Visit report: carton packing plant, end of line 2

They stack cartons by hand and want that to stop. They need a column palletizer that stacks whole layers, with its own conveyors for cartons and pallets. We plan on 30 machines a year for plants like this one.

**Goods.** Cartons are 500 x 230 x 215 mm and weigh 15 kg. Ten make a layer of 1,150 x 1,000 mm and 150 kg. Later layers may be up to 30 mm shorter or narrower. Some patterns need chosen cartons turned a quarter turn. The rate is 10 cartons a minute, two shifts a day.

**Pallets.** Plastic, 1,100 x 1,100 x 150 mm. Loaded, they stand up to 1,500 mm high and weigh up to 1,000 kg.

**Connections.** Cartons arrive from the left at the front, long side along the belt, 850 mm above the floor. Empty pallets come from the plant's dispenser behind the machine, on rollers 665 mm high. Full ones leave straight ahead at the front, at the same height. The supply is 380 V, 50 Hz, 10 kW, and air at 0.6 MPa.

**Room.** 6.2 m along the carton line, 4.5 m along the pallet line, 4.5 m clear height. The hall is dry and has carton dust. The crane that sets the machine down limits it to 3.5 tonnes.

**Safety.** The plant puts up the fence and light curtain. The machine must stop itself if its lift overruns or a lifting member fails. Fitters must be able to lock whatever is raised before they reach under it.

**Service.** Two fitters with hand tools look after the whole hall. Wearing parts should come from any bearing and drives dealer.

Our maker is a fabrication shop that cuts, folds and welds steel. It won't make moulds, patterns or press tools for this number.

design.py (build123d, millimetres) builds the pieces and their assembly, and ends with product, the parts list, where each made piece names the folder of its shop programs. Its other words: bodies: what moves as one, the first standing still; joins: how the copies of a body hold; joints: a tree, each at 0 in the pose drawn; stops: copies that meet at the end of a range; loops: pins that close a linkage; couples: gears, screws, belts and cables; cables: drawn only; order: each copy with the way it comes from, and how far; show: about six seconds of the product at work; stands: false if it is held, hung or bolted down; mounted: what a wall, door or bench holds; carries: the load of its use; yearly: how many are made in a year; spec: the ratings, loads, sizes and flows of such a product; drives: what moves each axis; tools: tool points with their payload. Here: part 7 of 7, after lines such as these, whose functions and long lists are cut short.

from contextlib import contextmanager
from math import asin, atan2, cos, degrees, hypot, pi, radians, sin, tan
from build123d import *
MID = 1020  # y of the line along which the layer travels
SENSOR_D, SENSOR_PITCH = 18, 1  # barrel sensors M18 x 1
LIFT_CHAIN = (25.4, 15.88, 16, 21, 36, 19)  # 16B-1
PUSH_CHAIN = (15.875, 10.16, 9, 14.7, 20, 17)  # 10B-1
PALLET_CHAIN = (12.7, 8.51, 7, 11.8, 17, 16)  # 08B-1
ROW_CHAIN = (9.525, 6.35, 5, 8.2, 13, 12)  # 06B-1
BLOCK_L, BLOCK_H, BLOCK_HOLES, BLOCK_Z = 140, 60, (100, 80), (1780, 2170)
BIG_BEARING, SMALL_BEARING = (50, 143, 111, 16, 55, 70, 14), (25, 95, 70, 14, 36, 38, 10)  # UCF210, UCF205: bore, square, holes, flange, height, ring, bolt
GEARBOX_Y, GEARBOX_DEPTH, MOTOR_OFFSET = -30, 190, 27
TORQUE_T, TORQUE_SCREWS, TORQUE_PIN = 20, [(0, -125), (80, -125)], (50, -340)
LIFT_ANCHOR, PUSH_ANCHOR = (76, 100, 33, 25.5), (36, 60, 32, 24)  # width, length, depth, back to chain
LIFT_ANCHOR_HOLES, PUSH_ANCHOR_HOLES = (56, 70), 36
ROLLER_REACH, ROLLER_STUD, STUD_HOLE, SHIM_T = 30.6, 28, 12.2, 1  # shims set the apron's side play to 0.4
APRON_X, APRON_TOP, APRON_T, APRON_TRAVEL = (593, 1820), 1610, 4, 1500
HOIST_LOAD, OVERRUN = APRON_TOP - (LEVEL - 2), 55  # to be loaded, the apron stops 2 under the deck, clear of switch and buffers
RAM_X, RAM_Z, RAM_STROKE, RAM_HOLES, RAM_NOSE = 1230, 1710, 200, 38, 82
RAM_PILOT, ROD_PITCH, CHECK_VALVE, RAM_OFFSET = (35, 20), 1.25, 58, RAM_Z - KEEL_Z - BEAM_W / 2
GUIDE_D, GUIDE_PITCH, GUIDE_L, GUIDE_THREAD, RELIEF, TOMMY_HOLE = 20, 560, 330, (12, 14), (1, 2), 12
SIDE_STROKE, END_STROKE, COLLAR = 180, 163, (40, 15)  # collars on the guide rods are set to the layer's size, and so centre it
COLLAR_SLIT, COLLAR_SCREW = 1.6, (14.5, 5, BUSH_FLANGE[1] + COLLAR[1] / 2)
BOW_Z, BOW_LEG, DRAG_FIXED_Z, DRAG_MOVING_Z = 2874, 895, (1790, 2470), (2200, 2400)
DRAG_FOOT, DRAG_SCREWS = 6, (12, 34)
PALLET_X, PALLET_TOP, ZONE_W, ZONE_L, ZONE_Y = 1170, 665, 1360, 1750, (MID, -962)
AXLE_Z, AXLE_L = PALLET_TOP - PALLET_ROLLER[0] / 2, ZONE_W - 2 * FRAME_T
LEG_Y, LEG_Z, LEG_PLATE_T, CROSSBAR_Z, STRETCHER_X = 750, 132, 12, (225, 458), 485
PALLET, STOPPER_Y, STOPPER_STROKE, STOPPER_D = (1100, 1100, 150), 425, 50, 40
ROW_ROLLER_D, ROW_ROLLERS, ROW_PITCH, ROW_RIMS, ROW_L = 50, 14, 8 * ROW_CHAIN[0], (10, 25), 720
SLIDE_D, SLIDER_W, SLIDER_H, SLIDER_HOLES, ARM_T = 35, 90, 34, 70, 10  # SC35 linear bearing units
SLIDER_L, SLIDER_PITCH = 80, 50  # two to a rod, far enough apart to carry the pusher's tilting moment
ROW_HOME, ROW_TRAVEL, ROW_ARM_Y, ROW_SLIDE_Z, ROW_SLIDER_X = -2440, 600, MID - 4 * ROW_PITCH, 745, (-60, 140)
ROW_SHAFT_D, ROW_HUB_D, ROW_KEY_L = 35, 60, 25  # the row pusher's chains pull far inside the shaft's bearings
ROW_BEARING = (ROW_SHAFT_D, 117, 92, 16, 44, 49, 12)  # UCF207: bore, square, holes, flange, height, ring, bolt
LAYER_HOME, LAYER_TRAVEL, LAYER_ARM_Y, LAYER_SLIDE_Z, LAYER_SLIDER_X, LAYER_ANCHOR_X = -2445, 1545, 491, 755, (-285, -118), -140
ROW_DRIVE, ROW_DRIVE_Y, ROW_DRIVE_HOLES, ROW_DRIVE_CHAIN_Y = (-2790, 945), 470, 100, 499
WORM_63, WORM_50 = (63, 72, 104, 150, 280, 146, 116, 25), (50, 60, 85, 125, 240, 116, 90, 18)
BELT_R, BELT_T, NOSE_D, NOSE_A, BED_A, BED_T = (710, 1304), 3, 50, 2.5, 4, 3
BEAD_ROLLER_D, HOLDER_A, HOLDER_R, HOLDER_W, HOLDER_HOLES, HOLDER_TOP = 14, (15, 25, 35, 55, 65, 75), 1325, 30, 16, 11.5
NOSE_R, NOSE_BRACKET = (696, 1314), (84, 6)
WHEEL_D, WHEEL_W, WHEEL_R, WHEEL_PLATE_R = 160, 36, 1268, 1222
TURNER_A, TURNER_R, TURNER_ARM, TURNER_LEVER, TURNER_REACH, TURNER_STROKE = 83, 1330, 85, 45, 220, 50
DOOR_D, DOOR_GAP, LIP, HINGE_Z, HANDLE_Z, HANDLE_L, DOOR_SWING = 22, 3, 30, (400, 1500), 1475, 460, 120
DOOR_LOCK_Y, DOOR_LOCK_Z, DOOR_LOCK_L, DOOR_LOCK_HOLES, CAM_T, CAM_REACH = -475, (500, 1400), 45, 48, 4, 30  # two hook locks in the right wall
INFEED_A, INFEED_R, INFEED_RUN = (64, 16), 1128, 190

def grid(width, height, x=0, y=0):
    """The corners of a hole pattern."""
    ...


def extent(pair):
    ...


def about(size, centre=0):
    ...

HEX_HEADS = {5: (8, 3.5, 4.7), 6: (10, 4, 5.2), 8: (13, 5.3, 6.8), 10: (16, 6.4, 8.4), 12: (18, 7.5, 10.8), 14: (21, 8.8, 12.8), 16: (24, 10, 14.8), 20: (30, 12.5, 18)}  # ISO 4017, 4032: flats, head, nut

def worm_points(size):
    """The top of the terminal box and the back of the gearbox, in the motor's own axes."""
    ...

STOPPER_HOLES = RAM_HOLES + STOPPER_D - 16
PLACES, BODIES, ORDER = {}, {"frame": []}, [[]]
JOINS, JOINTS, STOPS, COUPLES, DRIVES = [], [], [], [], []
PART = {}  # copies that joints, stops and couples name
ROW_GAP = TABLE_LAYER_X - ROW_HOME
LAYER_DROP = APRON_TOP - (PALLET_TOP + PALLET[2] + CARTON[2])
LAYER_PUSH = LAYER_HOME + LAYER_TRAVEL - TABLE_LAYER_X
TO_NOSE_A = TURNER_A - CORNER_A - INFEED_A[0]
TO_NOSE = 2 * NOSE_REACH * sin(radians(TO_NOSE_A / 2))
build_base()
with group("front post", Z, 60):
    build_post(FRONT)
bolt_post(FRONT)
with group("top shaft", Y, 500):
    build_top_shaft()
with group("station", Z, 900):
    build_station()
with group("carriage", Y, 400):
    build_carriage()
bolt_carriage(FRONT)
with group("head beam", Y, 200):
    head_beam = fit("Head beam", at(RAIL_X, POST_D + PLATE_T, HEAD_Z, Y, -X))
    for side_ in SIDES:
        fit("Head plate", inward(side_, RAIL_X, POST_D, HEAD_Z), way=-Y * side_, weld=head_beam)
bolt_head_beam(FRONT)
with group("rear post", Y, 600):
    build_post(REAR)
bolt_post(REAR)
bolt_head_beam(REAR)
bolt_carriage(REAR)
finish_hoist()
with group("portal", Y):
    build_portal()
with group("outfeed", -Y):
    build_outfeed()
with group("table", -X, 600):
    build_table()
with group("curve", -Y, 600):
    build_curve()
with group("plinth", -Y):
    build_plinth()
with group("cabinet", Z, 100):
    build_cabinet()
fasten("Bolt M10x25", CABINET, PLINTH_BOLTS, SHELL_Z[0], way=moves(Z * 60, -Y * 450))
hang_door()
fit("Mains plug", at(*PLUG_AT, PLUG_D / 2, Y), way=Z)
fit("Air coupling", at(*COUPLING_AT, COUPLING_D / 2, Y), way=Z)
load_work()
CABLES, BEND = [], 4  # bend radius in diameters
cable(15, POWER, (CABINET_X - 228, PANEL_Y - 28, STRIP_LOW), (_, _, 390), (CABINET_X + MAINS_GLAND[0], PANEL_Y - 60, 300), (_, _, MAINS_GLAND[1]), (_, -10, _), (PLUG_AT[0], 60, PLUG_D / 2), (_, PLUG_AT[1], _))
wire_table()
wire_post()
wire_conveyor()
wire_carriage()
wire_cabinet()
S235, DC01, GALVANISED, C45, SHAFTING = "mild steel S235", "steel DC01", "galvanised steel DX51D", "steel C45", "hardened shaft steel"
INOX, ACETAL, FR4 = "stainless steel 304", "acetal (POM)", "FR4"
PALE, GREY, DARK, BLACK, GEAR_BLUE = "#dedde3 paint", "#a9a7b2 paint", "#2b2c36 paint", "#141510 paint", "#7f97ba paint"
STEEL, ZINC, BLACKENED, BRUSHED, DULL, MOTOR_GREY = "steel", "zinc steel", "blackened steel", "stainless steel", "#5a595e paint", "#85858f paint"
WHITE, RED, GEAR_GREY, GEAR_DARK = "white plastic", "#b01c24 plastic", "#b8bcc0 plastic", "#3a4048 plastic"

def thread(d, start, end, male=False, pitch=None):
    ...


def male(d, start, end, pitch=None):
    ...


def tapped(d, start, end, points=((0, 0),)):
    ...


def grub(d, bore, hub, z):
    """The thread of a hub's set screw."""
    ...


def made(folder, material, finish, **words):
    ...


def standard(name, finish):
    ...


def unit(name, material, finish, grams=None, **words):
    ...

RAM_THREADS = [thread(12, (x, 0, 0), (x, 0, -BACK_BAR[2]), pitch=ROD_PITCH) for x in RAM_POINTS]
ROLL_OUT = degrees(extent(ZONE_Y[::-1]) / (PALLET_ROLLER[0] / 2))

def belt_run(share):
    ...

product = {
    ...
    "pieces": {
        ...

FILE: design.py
        "Backing bar": made("backing_bar", INOX, BRUSHED, threads=RAM_THREADS),
        "Gate backing bar": made("gate_backing_bar", INOX, BRUSHED, threads=RAM_THREADS),
        "Guide rod": made("guide_rod", SHAFTING, STEEL, threads=[male(12, 0, -GUIDE_THREAD[1], ROD_PITCH)]),
        "Retaining bar": made("retaining_bar", INOX, BRUSHED),
        "Head beam": made("head_beam", S235, PALE),
        "Head plate": made("head_plate", S235, PALE),
        "Rear post": made("rear_post", S235, PALE),
        "Output spacer": made("output_spacer", S235, ZINC),
        "Torque spacer": made("torque_spacer", S235, ZINC),
        "Torque arm": made("torque_arm", S235, PALE),
        "Shaft washer": made("shaft_washer", S235, ZINC),
        "Portal beam": made("portal_beam", S235, GREY),
        "Portal leg": made("portal_leg", S235, GREY),
        "Portal panel": made("portal_panel", S235, PALE),
        "Hose rail": made("hose_rail", S235, PALE),
        "Idle tube": made("idle_tube", S235, ZINC),
        "Flared guide": made("flared_guide", S235, PALE),
        "Outfeed guide": made("outfeed_guide", S235, PALE),
        "Front table beam": made("front_table_beam", S235, PALE),
        "Drive bulkhead": made("drive_bulkhead", S235, PALE),
        "Roller bulkhead": made("roller_bulkhead", S235, PALE),
        "Rod bulkhead": made("rod_bulkhead", S235, PALE),
        "Deck bulkhead": made("deck_bulkhead", S235, PALE),
        "Bulkhead foot": made("bulkhead_foot", S235, PALE),
        "Idler beam": made("idler_beam", S235, PALE),
        "Idler lug": made("idler_lug", S235, PALE),
        "Rear table beam": made("rear_table_beam", S235, PALE),
        "Table end": made("table_end", S235, PALE),
        "Table leg": made("table_leg", S235, PALE),
        "Rod bracket": made("rod_bracket", S235, PALE),
        "Row motor stand": made("row_motor_stand", S235, PALE),
        "Deck": made("deck", INOX, BRUSHED),
        "Row stop": made("row_stop", S235, PALE),
        "Guard post": made("guard_post", S235, PALE),
        "Rear guard": made("rear_guard", S235, GREY),
        "Row shaft": made("row_shaft", C45, STEEL),
        "Layer shaft": made("layer_shaft", C45, STEEL),
        "Row slide rod": made("row_slide_rod", SHAFTING, STEEL),
        "Layer bar": made("layer_bar", S235, PALE),
        "Layer arm": made("layer_arm", S235, PALE),
        "Layer slide rod": made("layer_slide_rod", SHAFTING, STEEL),
        "Row bar": made("row_bar", S235, PALE),
        "Row arm": made("row_arm", S235, PALE),
        "Layer idler spacer": made("layer_idler_spacer", S235, ZINC),
        "Drive cover": made("drive_cover", DC01, PALE),
        "Nip guard": made("nip_guard", DC01, PALE),
        "Cover back": made("cover_back", DC01, PALE),
        "Cover end": made("cover_end", DC01, PALE),
        "Bed": made("bed", INOX, BRUSHED),
        "Curve leg": made("curve_leg", S235, DULL),
        "Curve leg plate": made("curve_leg_plate", S235, DULL, threads=tapped(20, 0, -LEG_PLATE_T)),
        "Radial brace": made("radial_brace", S235, DULL),
        "Guard leg": made("curve_leg", S235, PALE),
        "Outer chord": made("outer_chord", S235, DULL),
        "Inner chord": made("inner_chord", S235, DULL),
        "Middle chord": made("middle_chord", S235, DULL),
        "Wheel motor plate": made("wheel_motor_plate", INOX, BRUSHED),
        "Return bar": made("return_bar", INOX, BRUSHED),
        "Pinch lug": made("pinch_lug", INOX, BRUSHED),
        "Nose bracket": made("nose_bracket", INOX, BRUSHED),
        "Outer skirt": made("outer_skirt", INOX, BRUSHED),
        "Inner skirt": made("inner_skirt", INOX, BRUSHED),
        "Exit plate": made("exit_plate", INOX, BRUSHED),
        "Motor guard": made("motor_guard", INOX, BRUSHED),
        "Turner base": made("turner_base", INOX, BRUSHED),
        "Pivot boss": made("pivot_boss", INOX, BRUSHED),
        "Anchor boss": made("anchor_boss", INOX, BRUSHED),
        "Eye stand": made("eye_stand", INOX, BRUSHED),
        "Inner guide bar": made("inner_guide_bar", INOX, BRUSHED),
        "Guide clamp": made("guide_clamp", INOX, BRUSHED),
        "Outer guide bar": made("outer_guide_bar", INOX, BRUSHED),
        "Turner crank": made("turner_crank", INOX, BRUSHED),
        "Turner shaft": made("turner_shaft", INOX, BRUSHED),
        "Turner paddle": made("turner_paddle", INOX, BRUSHED),
        "Cabinet shell": made("cabinet_shell", DC01, PALE),
        "Cabinet floor": made("cabinet_floor", DC01, PALE),
        "Cabinet roof": made("cabinet_roof", DC01, PALE),
        "Panel stud": made("panel_stud", S235, PALE),
        "Plinth": made("plinth", S235, BLACK),
        "Plinth foot": made("plinth_foot", S235, BLACK),
        "Mounting panel": made("mounting_panel", GALVANISED, ZINC),
        "Brake board": made("brake_board", FR4, "green"),
        "Door": made("door", DC01, PALE),
        "Lock keeper": made("lock_keeper", S235, PALE),
        "Big bearing housing": unit("flange ball bearing unit UCF210, sealed", "cast iron", GEAR_BLUE, 1900),
        "Big bearing insert": unit("flange ball bearing unit UCF210, sealed", "steel", STEEL, 750, threads=[grub(8, 50, 70, BIG_BEARING[4] * 0.87)]),
        "Washer M16": standard("ISO7089 M16", ZINC),
        "Lift idler rim": unit("idler sprocket 16B-1 z19 with sealed ball bearing", "steel", BLACKENED),
        "Lift idler ring": unit("idler sprocket 16B-1 z19 with sealed ball bearing", "steel", STEEL),
        "Earth stud": unit("earthing weld stud M6 with ring lug and nut", "steel", ZINC),
        "Grommet 150x50": unit("clip-in edge grommet 150x50", "rubber", "black rubber"),
        "Grommet 44x36": unit("clip-in edge grommet 44x36", "rubber", "black rubber"),
        "Overtravel switch": unit("inductive proximity switch M18, 24 V, two-channel", "brass", "chrome", 50, threads=[male(SENSOR_D, 0, -53, SENSOR_PITCH)]),
        "Chain switch": unit("position switch EN 50041 with roller lever, 24 V, two-channel", "aluminium", DARK, 450),
        "Lock body": unit("locking bolt unit 25x40 with detent and safety switch 24 V", "steel", DARK),
        "Lock bolt": unit("locking bolt unit 25x40 with detent and safety switch 24 V", "steel", STEEL),
        "Dowel": standard("ISO2338 12x30", STEEL),
        "Large washer M8": unit("large washer ISO 7093 M8", "steel", ZINC),
        "Lift anchor": unit("chain end anchor for 16B-1", "steel", ZINC, threads=tapped(10, 0, LIFT_ANCHOR[2], grid(*LIFT_ANCHOR_HOLES))),
        "Rail": unit("linear guide, profile rail size 45 with two flanged ball blocks and wipers", "steel", STEEL, 24400),
        "Rail block": unit("linear guide, profile rail size 45 with two flanged ball blocks and wipers", "steel", STEEL, 2800, threads=[thread(12, (x, BLOCK_H, z), (x, BLOCK_H - 22, z)) for x, z in grid(*BLOCK_HOLES)]),
        "Buffer": unit("rubber buffer 40x30 with M10 stud", "rubber", "black rubber", threads=[male(10, 0, -15)]),
        "Key 14x45": unit("parallel key DIN 6885 A 14x9x45", "steel", STEEL),
        "Lift sprocket": unit("sprocket 16B-1 z19, hardened teeth, bore 50 with keyway", "steel", BLACKENED, threads=[grub(8, 50, 90, LIFT_CHAIN[2] / 2 + 35 * 0.6)]),
        "Anchor foot": unit("levelling foot 100 with M20 stud and anchor lug", "steel", BLACKENED, 900, threads=[male(20, 180, 44)]),
        "Stopper cylinder": unit("pneumatic stopper cylinder 40x50 with reed switches", "aluminium", DARK, 1400, threads=tapped(6, 0, 16, grid(STOPPER_HOLES, STOPPER_HOLES))),
        "Stopper plunger": unit("pneumatic stopper cylinder 40x50 with reed switches", "steel", "chrome"),
        "Zone gear motor": unit("worm gear motor 0.75 kW 380 V 30:1", "aluminium", MOTOR_GREY, 17000, threads=tapped(8, 0, 12, grid(WORM_63[6], WORM_63[6]))),
        "Zone output": unit("worm gear motor 0.75 kW 380 V 30:1", "steel", STEEL),
        "Key 8x22": unit("parallel key DIN 6885 A 8x7x22", "steel", STEEL),
        "Zone sprocket": unit("sprocket 08B-1 z16, hardened teeth, bore 25 with keyway", "steel", BLACKENED, threads=[grub(6, 25, 42, PALLET_CHAIN[2] / 2 + 18 * 0.6)]),
        "Bearing inner ring": unit("sealed deep-groove ball bearing 6204-2RS C3", "steel", STEEL, 55),
        "Bearing outer ring": unit("sealed deep-groove ball bearing 6204-2RS C3", "steel", STEEL, 51),
        "Axle washer": unit("shim washers DIN 988 20x28, 2.8 in all", "steel", STEEL),
        "Sprocket head": unit("conveyor roller head 76 with double sprocket 08B z16", "steel", BLACKENED),
        "Pallet loop": unit("roller chain 08B-1, 40 links", "steel", BLACKENED, 355),
        "Pallet drive loop": unit("roller chain 08B-1, 62 links", "steel", BLACKENED, 550),
        "Tube plug": unit("ribbed end plug for tube 28x2", "LDPE", GEAR_GREY),
        "Grommet 14": unit("clip-in edge grommet 14", "rubber", "black rubber"),
        "Grommet 25": unit("clip-in edge grommet 25", "rubber", "black rubber"),
        "Push idler rim": unit("idler sprocket 10B-1 z17 with sealed ball bearing", "steel", BLACKENED),
        "Push idler ring": unit("idler sprocket 10B-1 z17 with sealed ball bearing", "steel", STEEL),
        "Large washer M6": unit("large washer ISO 7093 M6", "steel", ZINC),
        "Shim": unit("shim washers DIN 988 12x18, 1 in all", "steel", STEEL),
        "Track roller": unit("sealed stud track roller 32 with thrust button, M12", "steel", STEEL, threads=[male(12, -6, -ROLLER_STUD)]),
        "Push anchor": unit("chain end anchor for 10B-1", "steel", ZINC, threads=tapped(8, 0, 12.5, [(x, 0) for x in about(PUSH_ANCHOR_HOLES)])),
        "Bumper": unit("rubber buffer 20x20 with M6 stud", "rubber", "black rubber", threads=[male(6, 0, -6)]),
        "Push sprocket": unit("sprocket 10B-1 z17, hardened teeth, bore 25 with keyway", "steel", BLACKENED, threads=[grub(6, 25, 50, PUSH_CHAIN[2] / 2 + 18 * 0.6)]),
        "Key 8x80": unit("parallel key DIN 6885 A 8x7x80", "steel", STEEL),
        "Small bearing housing": unit("flange ball bearing unit UCF205, sealed", "cast iron", PALE, 650),
        "Small bearing insert": unit("flange ball bearing unit UCF205, sealed", "steel", STEEL, 170, threads=[grub(6, 25, 38, SMALL_BEARING[4] * 0.87)]),
        "Apron gear motor": unit("worm gear motor 1.1 kW 380 V 15:1 with 24 V spring brake and encoder", "aluminium", MOTOR_GREY, 21000, threads=tapped(8, 0, 12, grid(WORM_63[6], WORM_63[6]))),
        "Apron output": unit("worm gear motor 1.1 kW 380 V 15:1 with 24 V spring brake and encoder", "steel", STEEL, threads=[grub(6, 25, 40, worm_points(WORM_63)[1] + 9)]),
        "Apron chain": unit("roller chain 10B-1, 380 links", "steel", BLACKENED, 5700),
        "Guide bush": unit("flanged linear plain bearing 20x32x80 with polymer liner", "aluminium", "aluminium", 130),
        "Stop collar": unit("clamping shaft collar 20x40 with polyurethane buffer face", "steel", BLACKENED, 120, threads=[thread(6, (COLLAR_SCREW[0], -COLLAR_SLIT / 2, COLLAR_SCREW[2]), (COLLAR_SCREW[0], -13, COLLAR_SCREW[2]))]),
        "Air cylinder": unit("pneumatic cylinder ISO 15552 40x200, rod extended by 52, short thread, with reed switches", "aluminium", DARK, 1200, threads=tapped(6, 0, 16, grid(RAM_HOLES, RAM_HOLES))),
        "Piston rod": unit("pneumatic cylinder ISO 15552 40x200, rod extended by 52, short thread, with reed switches", "steel", "chrome", threads=[male(12, -RAM_NOSE, -RAM_NOSE - GUIDE_THREAD[1], ROD_PITCH)]),
        "Gate cylinder": unit("pneumatic cylinder ISO 15552 40x200, rod extended by 52, short thread, with reed switches and pilot-operated check valves", "aluminium", DARK, 1350, threads=tapped(6, 0, 16, grid(RAM_HOLES, RAM_HOLES))),
        "Gate piston rod": unit("pneumatic cylinder ISO 15552 40x200, rod extended by 52, short thread, with reed switches and pilot-operated check valves", "steel", "chrome", threads=[male(12, -RAM_NOSE, -RAM_NOSE - GUIDE_THREAD[1], ROD_PITCH)]),
        "Carriage valve island": unit("valve island with four 5/2 solenoid valves 24 V", "aluminium", "#1c2450 plastic", 700),
        "Carriage junction box": unit("sensor junction box IP65 with M12 sockets", "ABS", "grey plastic", 600),
        "Photo-eye": unit("photoelectric sensor M18, 24 V", "brass", "chrome", 50, threads=[male(SENSOR_D, 0, -24, SENSOR_PITCH)]),
        "Apron switch": unit("inductive proximity switch M18 short, 24 V, 8 mm on all metals", "brass", "chrome", 50, threads=[male(SENSOR_D, 0, -11, SENSOR_PITCH)]),
        "Key 14x125": unit("parallel key DIN 6885 A 14x9x125", "steel", STEEL),
        "Hoist gear motor": unit("helical-bevel gear motor 3 kW 380 V 40:1, IP55, with 40 Nm spring brake and multi-turn absolute encoder", "cast iron", GEAR_BLUE, 62000, threads=[thread(12, (x, 0, z), (x, -26, z)) for x, z in TORQUE_SCREWS]),
        "Hoist output": unit("helical-bevel gear motor 3 kW 380 V 40:1, IP55, with 40 Nm spring brake and multi-turn absolute encoder", "steel", STEEL, threads=[grub(8, 50, 70, GEARBOX_DEPTH + 18)]),
        "Wedge-lock washer": unit("wedge-locking washer pair DIN 25201 M16", "steel", ZINC),
        "Lift chain": unit("roller chain 16B-1, 268 links, breaking load 60 kN", "steel", BLACKENED, 18400),
        "Drag fixed run": unit("drag chain 30x70, radius 75, with steel end brackets", "PA6", "black plastic", threads=[thread(6, (-26, 0, DRAG_FIXED_Z[0] - drop), (-20, 0, DRAG_FIXED_Z[0] - drop)) for drop in DRAG_SCREWS]),
        "Drag bow": unit("drag chain 30x70, radius 75, with steel end brackets", "PA6", "black plastic"),
        "Drag moving run": unit("drag chain 30x70, radius 75, with steel end brackets", "PA6", "black plastic", threads=[thread(6, (26, 0, DRAG_MOVING_Z[0] - drop), (20, 0, DRAG_MOVING_Z[0] - drop)) for drop in DRAG_SCREWS]),
        "Post junction box": unit("junction box IP65 with terminals and air distributor", "ABS", WHITE, 1300),
        "Air service unit": unit("air service unit G1/2: shut-off valve, 24 V dump valve, filter-regulator, pressure switch", "aluminium", "aluminium", 1500),
        "Solenoid valve": unit("5/2 solenoid valve 24 V on its base", "aluminium", "#1c2450 plastic", 280),
        "Levelling foot": unit("levelling foot 100 with M20 stud", "steel", BLACKENED, 800, threads=[male(20, 180, 44)]),
        "Motor spindle": unit("motor roller 76x1350, 0.09 kW 380 V, planetary gear 30:1", "steel", STEEL, 7000, threads=tapped(10, 0, 25) + tapped(10, AXLE_L, AXLE_L - 25)),
        "Motor roller": unit("motor roller 76x1350, 0.09 kW 380 V, planetary gear 30:1", "steel", ZINC, 8500),
        "Row shaft sprocket": unit("sprocket 10B-1 z17, hardened teeth, bore 35 with keyway", "steel", BLACKENED, threads=[grub(6, ROW_SHAFT_D, ROW_HUB_D, PUSH_CHAIN[2] / 2 + 18 * 0.6)]),
        "Key 10x25": unit("parallel key DIN 6885 A 10x8x25", "steel", STEEL),
        "Row bearing housing": unit("flange ball bearing unit UCF207, sealed", "cast iron", PALE, 1200),
        "Row bearing insert": unit("flange ball bearing unit UCF207, sealed", "steel", STEEL, 300, threads=[grub(8, ROW_SHAFT_D, ROW_BEARING[5], ROW_BEARING[4] * 0.87)]),
        "Layer pusher gear motor": unit("worm gear motor 0.75 kW 380 V 25:1 with 24 V spring brake and encoder", "aluminium", MOTOR_GREY, 19000, threads=tapped(8, 0, 12, grid(WORM_63[6], WORM_63[6]))),
        "Layer pusher output": unit("worm gear motor 0.75 kW 380 V 25:1 with 24 V spring brake and encoder", "steel", STEEL, threads=[grub(6, 25, 40, worm_points(WORM_63)[1] + 9)]),
        "Row pusher gear motor": unit("helical gear motor 0.75 kW 380 V 25:1 with 24 V spring brake and encoder", "aluminium", BLACK, 17000, threads=tapped(8, 0, 12, grid(ROW_DRIVE_HOLES, ROW_DRIVE_HOLES))),
        "Row pusher output": unit("helical gear motor 0.75 kW 380 V 25:1 with 24 V spring brake and encoder", "steel", STEEL),
        "Row drive chain": unit("roller chain 10B-1, 60 links", "steel", BLACKENED, 900),
        "Row roller gear motor": unit("worm gear motor 0.55 kW 380 V 10:1", "aluminium", MOTOR_GREY, 11000, threads=tapped(8, 0, 12, grid(WORM_50[6], WORM_50[6]))),
        "Row roller output": unit("worm gear motor 0.55 kW 380 V 10:1", "steel", STEEL),
        "Key 6x22": unit("parallel key DIN 6885 A 6x6x22", "steel", STEEL),
        "Row sprocket": unit("sprocket 06B-1 z12, hardened teeth, bore 18 with keyway", "steel", BLACKENED, threads=[grub(5, 18, 28, ROW_CHAIN[2] / 2 + 16 * 0.6)]),
        "Row home switch": unit("inductive proximity switch M18, 24 V, 8 mm on all metals", "brass", "chrome", 50, threads=[male(SENSOR_D, 0, -22, SENSOR_PITCH)]),
        "Short slider": unit("linear ball bearing unit SC35UU", "aluminium", "aluminium", 1100, threads=tapped(8, 0, -18, grid(SLIDER_PITCH, SLIDER_HOLES))),
        "Row roller": unit("conveyor roller 50x720 with double sprocket 06B z12, sealed ball bearings", "steel", ZINC, 1700),
        "Row spindle": unit("conveyor roller 50x720 with double sprocket 06B z12, sealed ball bearings", "steel", STEEL, threads=tapped(8, 0, 18) + tapped(8, ROW_L, ROW_L - 18)),
        "Row loop": unit("roller chain 06B-1, 28 links", "steel", BLACKENED, 110),
        "Row drive loop": unit("roller chain 06B-1, 50 links", "steel", BLACKENED, 195),
        "Row pusher chain": unit("roller chain 10B-1, 164 links", "steel", BLACKENED, 2450),
        "Layer pusher chain": unit("roller chain 10B-1, 250 links", "steel", BLACKENED, 3750),
        "Levelling stud": unit("levelling foot 32 with M20 stud", "steel", BLACKENED, threads=[male(20, 220, 14)]),
        "Drive wheel": unit("rubber-lagged drive wheel 160, bore 18 with keyway", "aluminium", "black rubber", threads=[grub(6, 18, 38, WHEEL_W / 2 + 7)]),
        "Belt gear motor": unit("worm gear motor 0.37 kW 380 V 25:1 with 24 V spring brake", "aluminium", MOTOR_GREY, 11000, threads=tapped(8, 0, 12, grid(WORM_50[6], WORM_50[6]))),
        "Belt output": unit("worm gear motor 0.37 kW 380 V 25:1 with 24 V spring brake", "steel", STEEL),
        "Nose roller": unit("curve-belt nose roller 50x618 of free-running discs on sealed ball bearings", "steel", ZINC, 1400),
        "Nose spindle": unit("curve-belt nose roller 50x618 of free-running discs on sealed ball bearings", "steel", STEEL, threads=tapped(8, 0, 18) + tapped(8, extent(NOSE_R), extent(NOSE_R) - 18)),
        "Belt": unit("curve conveyor belt 594 wide, 90 degrees, with guide bead, rubber on fabric", "rubber", "#16925a plastic"),
        "Upper bead holder": unit("curve-belt bead holder with sealed ball bearing, for the top run", "aluminium", "aluminium"),
        "Lower bead holder": unit("curve-belt bead holder with sealed ball bearing, for the return run", "aluminium", "aluminium", threads=tapped(6, -BED_T, -BED_T - 16, [(0, y) for y in about(HOLDER_HOLES)])),
        "Inner wear strip": unit("clip-on polyethylene wear strip for 40x4 bar, 700 long", "HDPE", "#1fa878 plastic"),
        "Outer wear strip": unit("clip-on polyethylene wear strip for 40x4 bar, 1960 long", "HDPE", "#1fa878 plastic"),
        "Star knob": unit("star knob DIN 6336 with stud M6x16", "PA6", "black plastic", threads=[male(6, 0, -16)]),
        "Weld nut M6": unit("weld nut DIN 929 M6 A2", INOX, BRUSHED, threads=tapped(6, 0, HEX_HEADS[6][2])),
        "Turner bush": unit("flanged plain bearing 18x20x12, PTFE on bronze", "phosphor bronze", "bronze"),
        "Turner nose": unit("hollow rubber buffer 25x30 with steel sleeve, bore 8", "rubber", "black rubber"),
        "Spring pin": unit("spring pin ISO 8752 6x32", "steel", BLACKENED),
        "Shoulder screw": unit("shoulder screw ISO 7379 12x12 M10", "steel", BLACKENED, threads=[male(10, 0, -10)]),
        "Turner cylinder": unit("pneumatic cylinder 32x50 with eyes", "aluminium", "aluminium", 400),
        "Turner rod": unit("pneumatic cylinder 32x50 with eyes", "steel", "chrome"),
        "Hinge pin leaf": unit("weld-on lift-off hinge 100, pin half with stop", "steel", PALE),
        "Weld nut M10": unit("weld nut DIN 929 M10", "steel", BLACK, threads=tapped(10, 0, HEX_HEADS[10][2])),
        "Standoff": standard("STANDOFF M3x12", ZINC),
        "Clinch nut": standard("CLINCH M5", ZINC),
        "DIN rail": unit("top-hat rail IEC 60715 35x7.5", "steel", ZINC),
        "Isolator": unit("main isolator 4-pole 40 A for side operation, rail clip", "PC V0", GEAR_GREY, 350),
        "Isolator plate": unit("padlockable side handle with shaft, for the main isolator, IP65", "PA6", "#e8c020 plastic"),
        "Isolator handle": unit("padlockable side handle with shaft, for the main isolator, IP65", "PA6", RED),
        "Main breaker": unit("circuit breaker 3-pole 32 A, rail clip", "PC V0", WHITE, 330),
        "Breaker": unit("circuit breaker 3-pole 16 A, rail clip", "PC V0", WHITE, 330),
        "Control breaker": unit("circuit breaker 3-pole 6 A, rail clip", "PC V0", WHITE, 330),
        "Power supply": unit("power supply 380 V to 24 V 10 A, rail clip", "PC V0", "aluminium", 1000),
        "PLC": unit("PLC CPU board 24 V, 24 inputs, 16 outputs, three encoder counters, rail clip", "PC V0", GEAR_DARK, 550),
        "IO module": unit("PLC module 24 V, 12 inputs, 8 outputs, rail clip", "PC V0", GEAR_DARK, 280),
        "Safety relay": unit("configurable safety relay 24 V, ten two-channel inputs, six safe outputs, rail clip", "PC V0", "#e8c020 plastic", 450),
        "Contactor": unit("contactor 4-pole 32 A, coil 24 V, rail clip", "PC V0", GEAR_GREY, 520),
        "Inverter": unit("inverter 1.1 kW 380 V 4.6 A peak with safe torque off, rail clip", "PC V0", GEAR_DARK, 1100),
        "Terminal strip": unit("terminal strip 480 long, two-level terminals with earth, rail clip", "PC V0", GEAR_GREY, 900),
        "Hoist inverter": unit("inverter 4 kW 380 V 14 A peak with brake chopper, encoder input and safe torque off", "PC V0", GEAR_DARK, 2900),
        "Braking resistor": unit("braking resistor 100 ohm 400 W with thermal cut-out", "aluminium", "aluminium", 1200),
        "Filter fan": unit("clip-in filter fan 24 V 5 W", "ABS V0", GEAR_GREY, 400),
        "Outlet filter": unit("clip-in outlet filter", "ABS V0", GEAR_GREY, 160),
        "Cable entry": unit("clip-in cable entry grommet strip 420x60", "rubber", "black rubber"),
        "Door catch": unit("magnetic door catch 60 N with door switch", "PA6", GEAR_DARK),
        "Door lock": unit("quarter-turn hook lock for a square key, IP65", "steel", "chrome", threads=tapped(5, 0, 5, [(0, y) for y in about(DOOR_LOCK_HOLES)])),
        "Lock cam": unit("quarter-turn hook lock for a square key, IP65", "steel", ZINC),
        "Door gasket": unit("self-adhesive EPDM foam gasket 18x32, 5 m", "foam", "black rubber"),
        "Gland": unit("cable gland M20", "PA6", GEAR_GREY, threads=[male(20, 0, -10, 1.5)]),
        "Gland nut": unit("lock nut M20x1.5", "PA6", GEAR_GREY, threads=[thread(20, (0, 0, 0), (0, 0, 6), pitch=1.5)]),
        "Mains gland": unit("cable gland M25 with strain relief", "PA6", GEAR_GREY, threads=[male(25, 0, -10, 1.5)]),

        "Mains gland nut": unit("lock nut M25x1.5", "PA6", GEAR_GREY, threads=[thread(25, (0, 0, 0), (0, 0, 6), pitch=1.5)]),
        "Hinge socket leaf": unit("weld-on lift-off hinge 100, socket half", "steel", PALE),
        "Touchscreen": unit("clip-in 7 inch touchscreen 24 V", "ABS", "#55565e plastic", 800),
        "Screen glass": unit("clip-in 7 inch touchscreen 24 V", "glass", "#a9bde0 plastic"),
        "Power lamp": unit("white indicator lamp 22 mm 24 V", "PA6", WHITE, threads=[male(22, 0, -12, 1.5)]),
        "Fault lamp": unit("yellow indicator lamp 22 mm 24 V", "PA6", "#e0c840 plastic", threads=[male(22, 0, -12, 1.5)]),
        "Start button": unit("green push button 22 mm", "PA6", "#1f8f80 plastic", threads=[male(22, 0, -12, 1.5)]),
        "Stop button": unit("red push button 22 mm", "PA6", RED, threads=[male(22, 0, -12, 1.5)]),
        "Mode selector": unit("selector switch 22 mm, two positions", "PA6", "black plastic", threads=[male(22, 0, -12, 1.5)]),
        "Emergency stop": unit("latching emergency stop button 22 mm", "PA6", RED, threads=[male(22, 0, -12, 1.5)]),
        "Reset button": unit("illuminated red push button 22 mm", "PA6", RED, threads=[male(22, 0, -12, 1.5)]),
        "Jog selector": unit("selector switch 22 mm, three positions", "PA6", "black plastic", threads=[male(22, 0, -12, 1.5)]),
        "Contact block": unit("contact and lamp block for 22 mm heads, two channels", "PA6", GEAR_DARK, 45, threads=[thread(22, (0, 0, 0), (0, 0, 14), pitch=1.5)]),
        "Door handle": unit("bow handle 460", "PA6", "black plastic", threads=tapped(5, 0, 12, [(x, 0) for x in about(HANDLE_L)])),
        "Mains plug": unit("mains plug IEC 60309 380 V 32 A, three phases, neutral and earth", "PA6", RED, 300),
        "Air coupling": unit("air coupling plug ISO 6150 B for hose 12", "brass", "chrome", 60),
        "Pallet": unit("plastic pallet 1100x1100x150", "HDPE", "#1e90d8 plastic", 18000, prop=True),
        "Full layer": unit("layer of ten filled cartons 500x230x215", "card", "#d6df2a paint", 150000, prop=True),
        "Forming layer": unit("four rows of two filled cartons 500x230x215", "card", "#d6df2a paint", 120000, prop=True),
        "Flat carton": unit("filled carton 490x250x150", "card", "#ece61e paint", 9000, prop=True),
        "Bolt M8x16": standard("ISO4017 M8x16", ZINC),
        "Bolt M8x20": standard("ISO4017 M8x20", ZINC),
        "Bolt M10x25": standard("ISO4017 M10x25", ZINC),
        "Bolt M10x35": standard("ISO4017 M10x35", ZINC),
        "Bolt M10x55": standard("ISO4017 M10x55", ZINC),
        "Bolt M12x30": standard("ISO4017 M12x30", ZINC),
        "Bolt M12x35": standard("ISO4017 M12x35", ZINC),
        "Bolt M12x40": standard("ISO4017 M12x40", ZINC),
        "Bolt M14x40": standard("ISO4017 M14x40", ZINC),
        "Bolt M16x35": standard("ISO4017 M16x35", ZINC),
        "Bolt M16x40": standard("ISO4017 M16x40", ZINC),
        "Bolt M16x60": standard("ISO4017 M16x60", ZINC),
        "Bolt M16x130": standard("ISO4017 M16x130", ZINC),
        "Lock nut M5": standard("ISO7040 M5", ZINC),
        "Lock nut M6": standard("ISO7040 M6", ZINC),
        "Lock nut M8": standard("ISO7040 M8", ZINC),
        "Lock nut M10": standard("ISO7040 M10", ZINC),
        "Lock nut M12": standard("ISO7040 M12", ZINC),
        "Lock nut M14": standard("ISO7040 M14", ZINC),
        "Lock nut M16": standard("ISO7040 M16", ZINC),
        "Nut M10": standard("ISO4032 M10", ZINC),
        "Nut M20": standard("ISO4032 M20", ZINC),
        "Screw M3x8": standard("ISO4762 M3x8", ZINC),
        "Screw M5x8": standard("ISO4762 M5x8", ZINC),
        "Screw M5x10": standard("ISO4762 M5x10", ZINC),
        "Screw M5x12": standard("ISO4762 M5x12", ZINC),
        "Screw M5x16": standard("ISO4762 M5x16", ZINC),
        "Screw M5x20": standard("ISO4762 M5x20", ZINC),
        "Screw M6x10": standard("ISO4762 M6x10", ZINC),
        "Screw M6x12": standard("ISO4762 M6x12", ZINC),
        "Screw M6x14": standard("ISO4762 M6x14", ZINC),
        "Screw M6x16": standard("ISO4762 M6x16", ZINC),
        "Screw M6x20": standard("ISO4762 M6x20", ZINC),
        "Screw M6x25": standard("ISO4762 M6x25", ZINC),
        "Screw M6x30": standard("ISO4762 M6x30", ZINC),
        "Screw M6x35": standard("ISO4762 M6x35", ZINC),
        "Screw M8x14": standard("ISO4762 M8x14", ZINC),
        "Screw M8x16": standard("ISO4762 M8x16", ZINC),
        "Screw M8x20": standard("ISO4762 M8x20", BLACKENED),
        "Screw M8x25": standard("ISO4762 M8x25", ZINC),
        "Screw M8x30": standard("ISO4762 M8x30", ZINC),
        "Screw M8x40": standard("ISO4762 M8x40", ZINC),
        "Screw M10x25": standard("ISO4762 M10x25", BLACKENED),
        "Screw M10x45": standard("ISO4762 M10x45", ZINC),
        "Screw M12x30": standard("ISO4762 M12x30", ZINC),
        "Screw M12x35": standard("ISO4762 M12x35", ZINC),
        "Screw M12x45": standard("ISO4762 M12x45", ZINC),
        "Set screw M5x5": standard("ISO4026 M5x5", BLACKENED),
        "Set screw M6x6": standard("ISO4026 M6x6", BLACKENED),
        "Set screw M6x8": standard("ISO4026 M6x8", BLACKENED),
        "Set screw M6x10": standard("ISO4026 M6x10", BLACKENED),
        "Set screw M6x12": standard("ISO4026 M6x12", BLACKENED),
        "Set screw M8x10": standard("ISO4026 M8x10", BLACKENED),
        "Set screw M8x16": standard("ISO4026 M8x16", BLACKENED),
    },
    "bodies": BODIES,
    "joins": JOINS,
    "joints": JOINTS,
    "stops": STOPS,
    "loops": [PART["turner loop"]],
    "couples": COUPLES,
    "drives": DRIVES,
    "tools": [{"on": "Apron-1", "at": [PALLET_X, MID, APRON_TOP], "payload_kg": 150}],
    "carries": [{"on": ["Apron-1"], "newtons": 1500}],
    # Supply: 380 V three-phase, 10 kW, by the 32 A plug, the mains gland, the isolator and the 32 A main breaker.
    #   Air, 0.6 MPa: coupling, shut-off valve, dump valve and filter-regulator, then a hose to each of the three valve groups.
    # Drive rail, 380 V, 20 A: two contactors in series, then three 16 A breakers: hoist inverter, inverters 1 to 4, inverters 5 to 7.
    # Stop circuit, into the safety relay: emergency stop and reset by a door harness of their own; the two overtravel switches, the two
    #   chain switches, the two carriage locks, the door switch and the site's fence and light curtain by one cable from the terminal strip.
    #   Out of it: one channel to each contactor, safe torque off to the hoist inverter and along the seven others, the dump valve
    #   (the same cable brings the pressure switch back), and its state to the second IO module. Check valves keep the retaining bar up.
    # Field bus: from the PLC to the hoist inverter, and along the seven others.
    # 24 V rail, 10 A, from the 6 A breaker and the power supply: 3 A for PLC, screen, lamps, fan, sensors and valves; 6 A for the
    #   brake board, through the second contactor's fourth pole and an 8 A fuse, so that every stop sets the brakes.
    # Brakes of hoist (2 A), apron, both pushers and belt (1 A each): one relay each, switched by the first IO module. A diode and
    #   a 33 V suppressor in series lie across each coil, so that its current dies in some 30 ms.
    # Hoist motor, 6.8 A: the 4 kW inverter with its resistor; one hybrid cable up the post holds its cores, brake and encoder.
    # Apron motor, 2.8 A: inverter 1, by the post's junction box and the drag chain. Row pusher, layer pusher, belt, row rollers and
    #   station, 2 A or less: inverters 2 to 6, one cable each, which also holds the brake and encoder where the motor has them.
    #   Outfeed: inverter 7 feeds the three motor rollers, 0.4 A each, whose leads are joined at the terminal strip.
    # Carriage: four valves, eight reed switches, the apron switch and the layer eye meet in its junction box; one control
    #   cable leads through the drag chain to the PLC. Home and row sensors, the eyes of curve, portal, station and outfeed, the stop's
    #   reed switches, the valves of turner and pallet stop: one cable each to the terminal strip and the second IO module.
    #   No layer is stripped unless the station's eye sees a pallet; the outfeed's eye halts a load and holds the next one back.
    # Door: the screen's network cable, and one harness from the PLC for the lamps and the other buttons.
    # Earth: cabinet, door and front post each have a stud and a wire; carriage, table, curve and conveyors their motors' earth cores.
    # Each run is drawn as one line, whatever its number of cores, and its plugs and ferrules are left out
    "cables": CABLES,
    "order": ORDER[0],
    "show": [
        {"move": {"hoist": 50 - LAYER_DROP, "carried layer": LAYER_DROP - 50, "retaining bar": RAM_STROKE, "turner rod": TURNER_STROKE, "row pusher": ROW_TRAVEL - ROW_GAP, "forming layer": ROW_TRAVEL - ROW_GAP}, "seconds": 0.8},
        {"move": {"front plate": SIDE_STROKE, "rear plate": SIDE_STROKE, "end plate": END_STROKE, "first carton.slide": TO_NOSE, "first carton.turn": TO_NOSE_A, "second carton": INFEED_RUN / 2, **belt_run(1 / 2)}, "seconds": 0.5},
        {"move": {"apron": -APRON_TRAVEL, "row pusher": -ROW_GAP, "row rollers": -720, "first carton.turn": -INFEED_A[0], "second carton": INFEED_RUN, **belt_run(1)}, "seconds": 1},
        {"move": {"carried layer": LAYER_DROP, "front plate": 0, "rear plate": 0, "end plate": 0, "turner rod": 0}, "seconds": 0.3},
        {"move": {"hoist": 300, "retaining bar": 0}, "seconds": 0.7},
        {"move": {"pallet": extent(ZONE_Y[::-1]), "station rollers": ROLL_OUT, **dict.fromkeys(PART["outfeed rollers"], ROLL_OUT)}, "seconds": 1.1},
        {"move": {"hoist": -HOIST_LOAD, "pallet stop": STOPPER_STROKE, "layer pusher": ROW_HOME + ROW_TRAVEL - LAYER_HOME}, "seconds": 0.9},
        {"move": {"forming layer": LAYER_PUSH, "layer pusher": LAYER_TRAVEL}, "seconds": 0.9},
    ],
    "stands": False,
    "mounted": [f"{piece}-{k + 1}" for piece in ("Sole plate", "Plinth foot") for k in range(len(PLACES[piece]))],
    "spec": {"grams": 2850000, "size": [5400, None, 3600], "volts": 380, "watts": 10000},
}
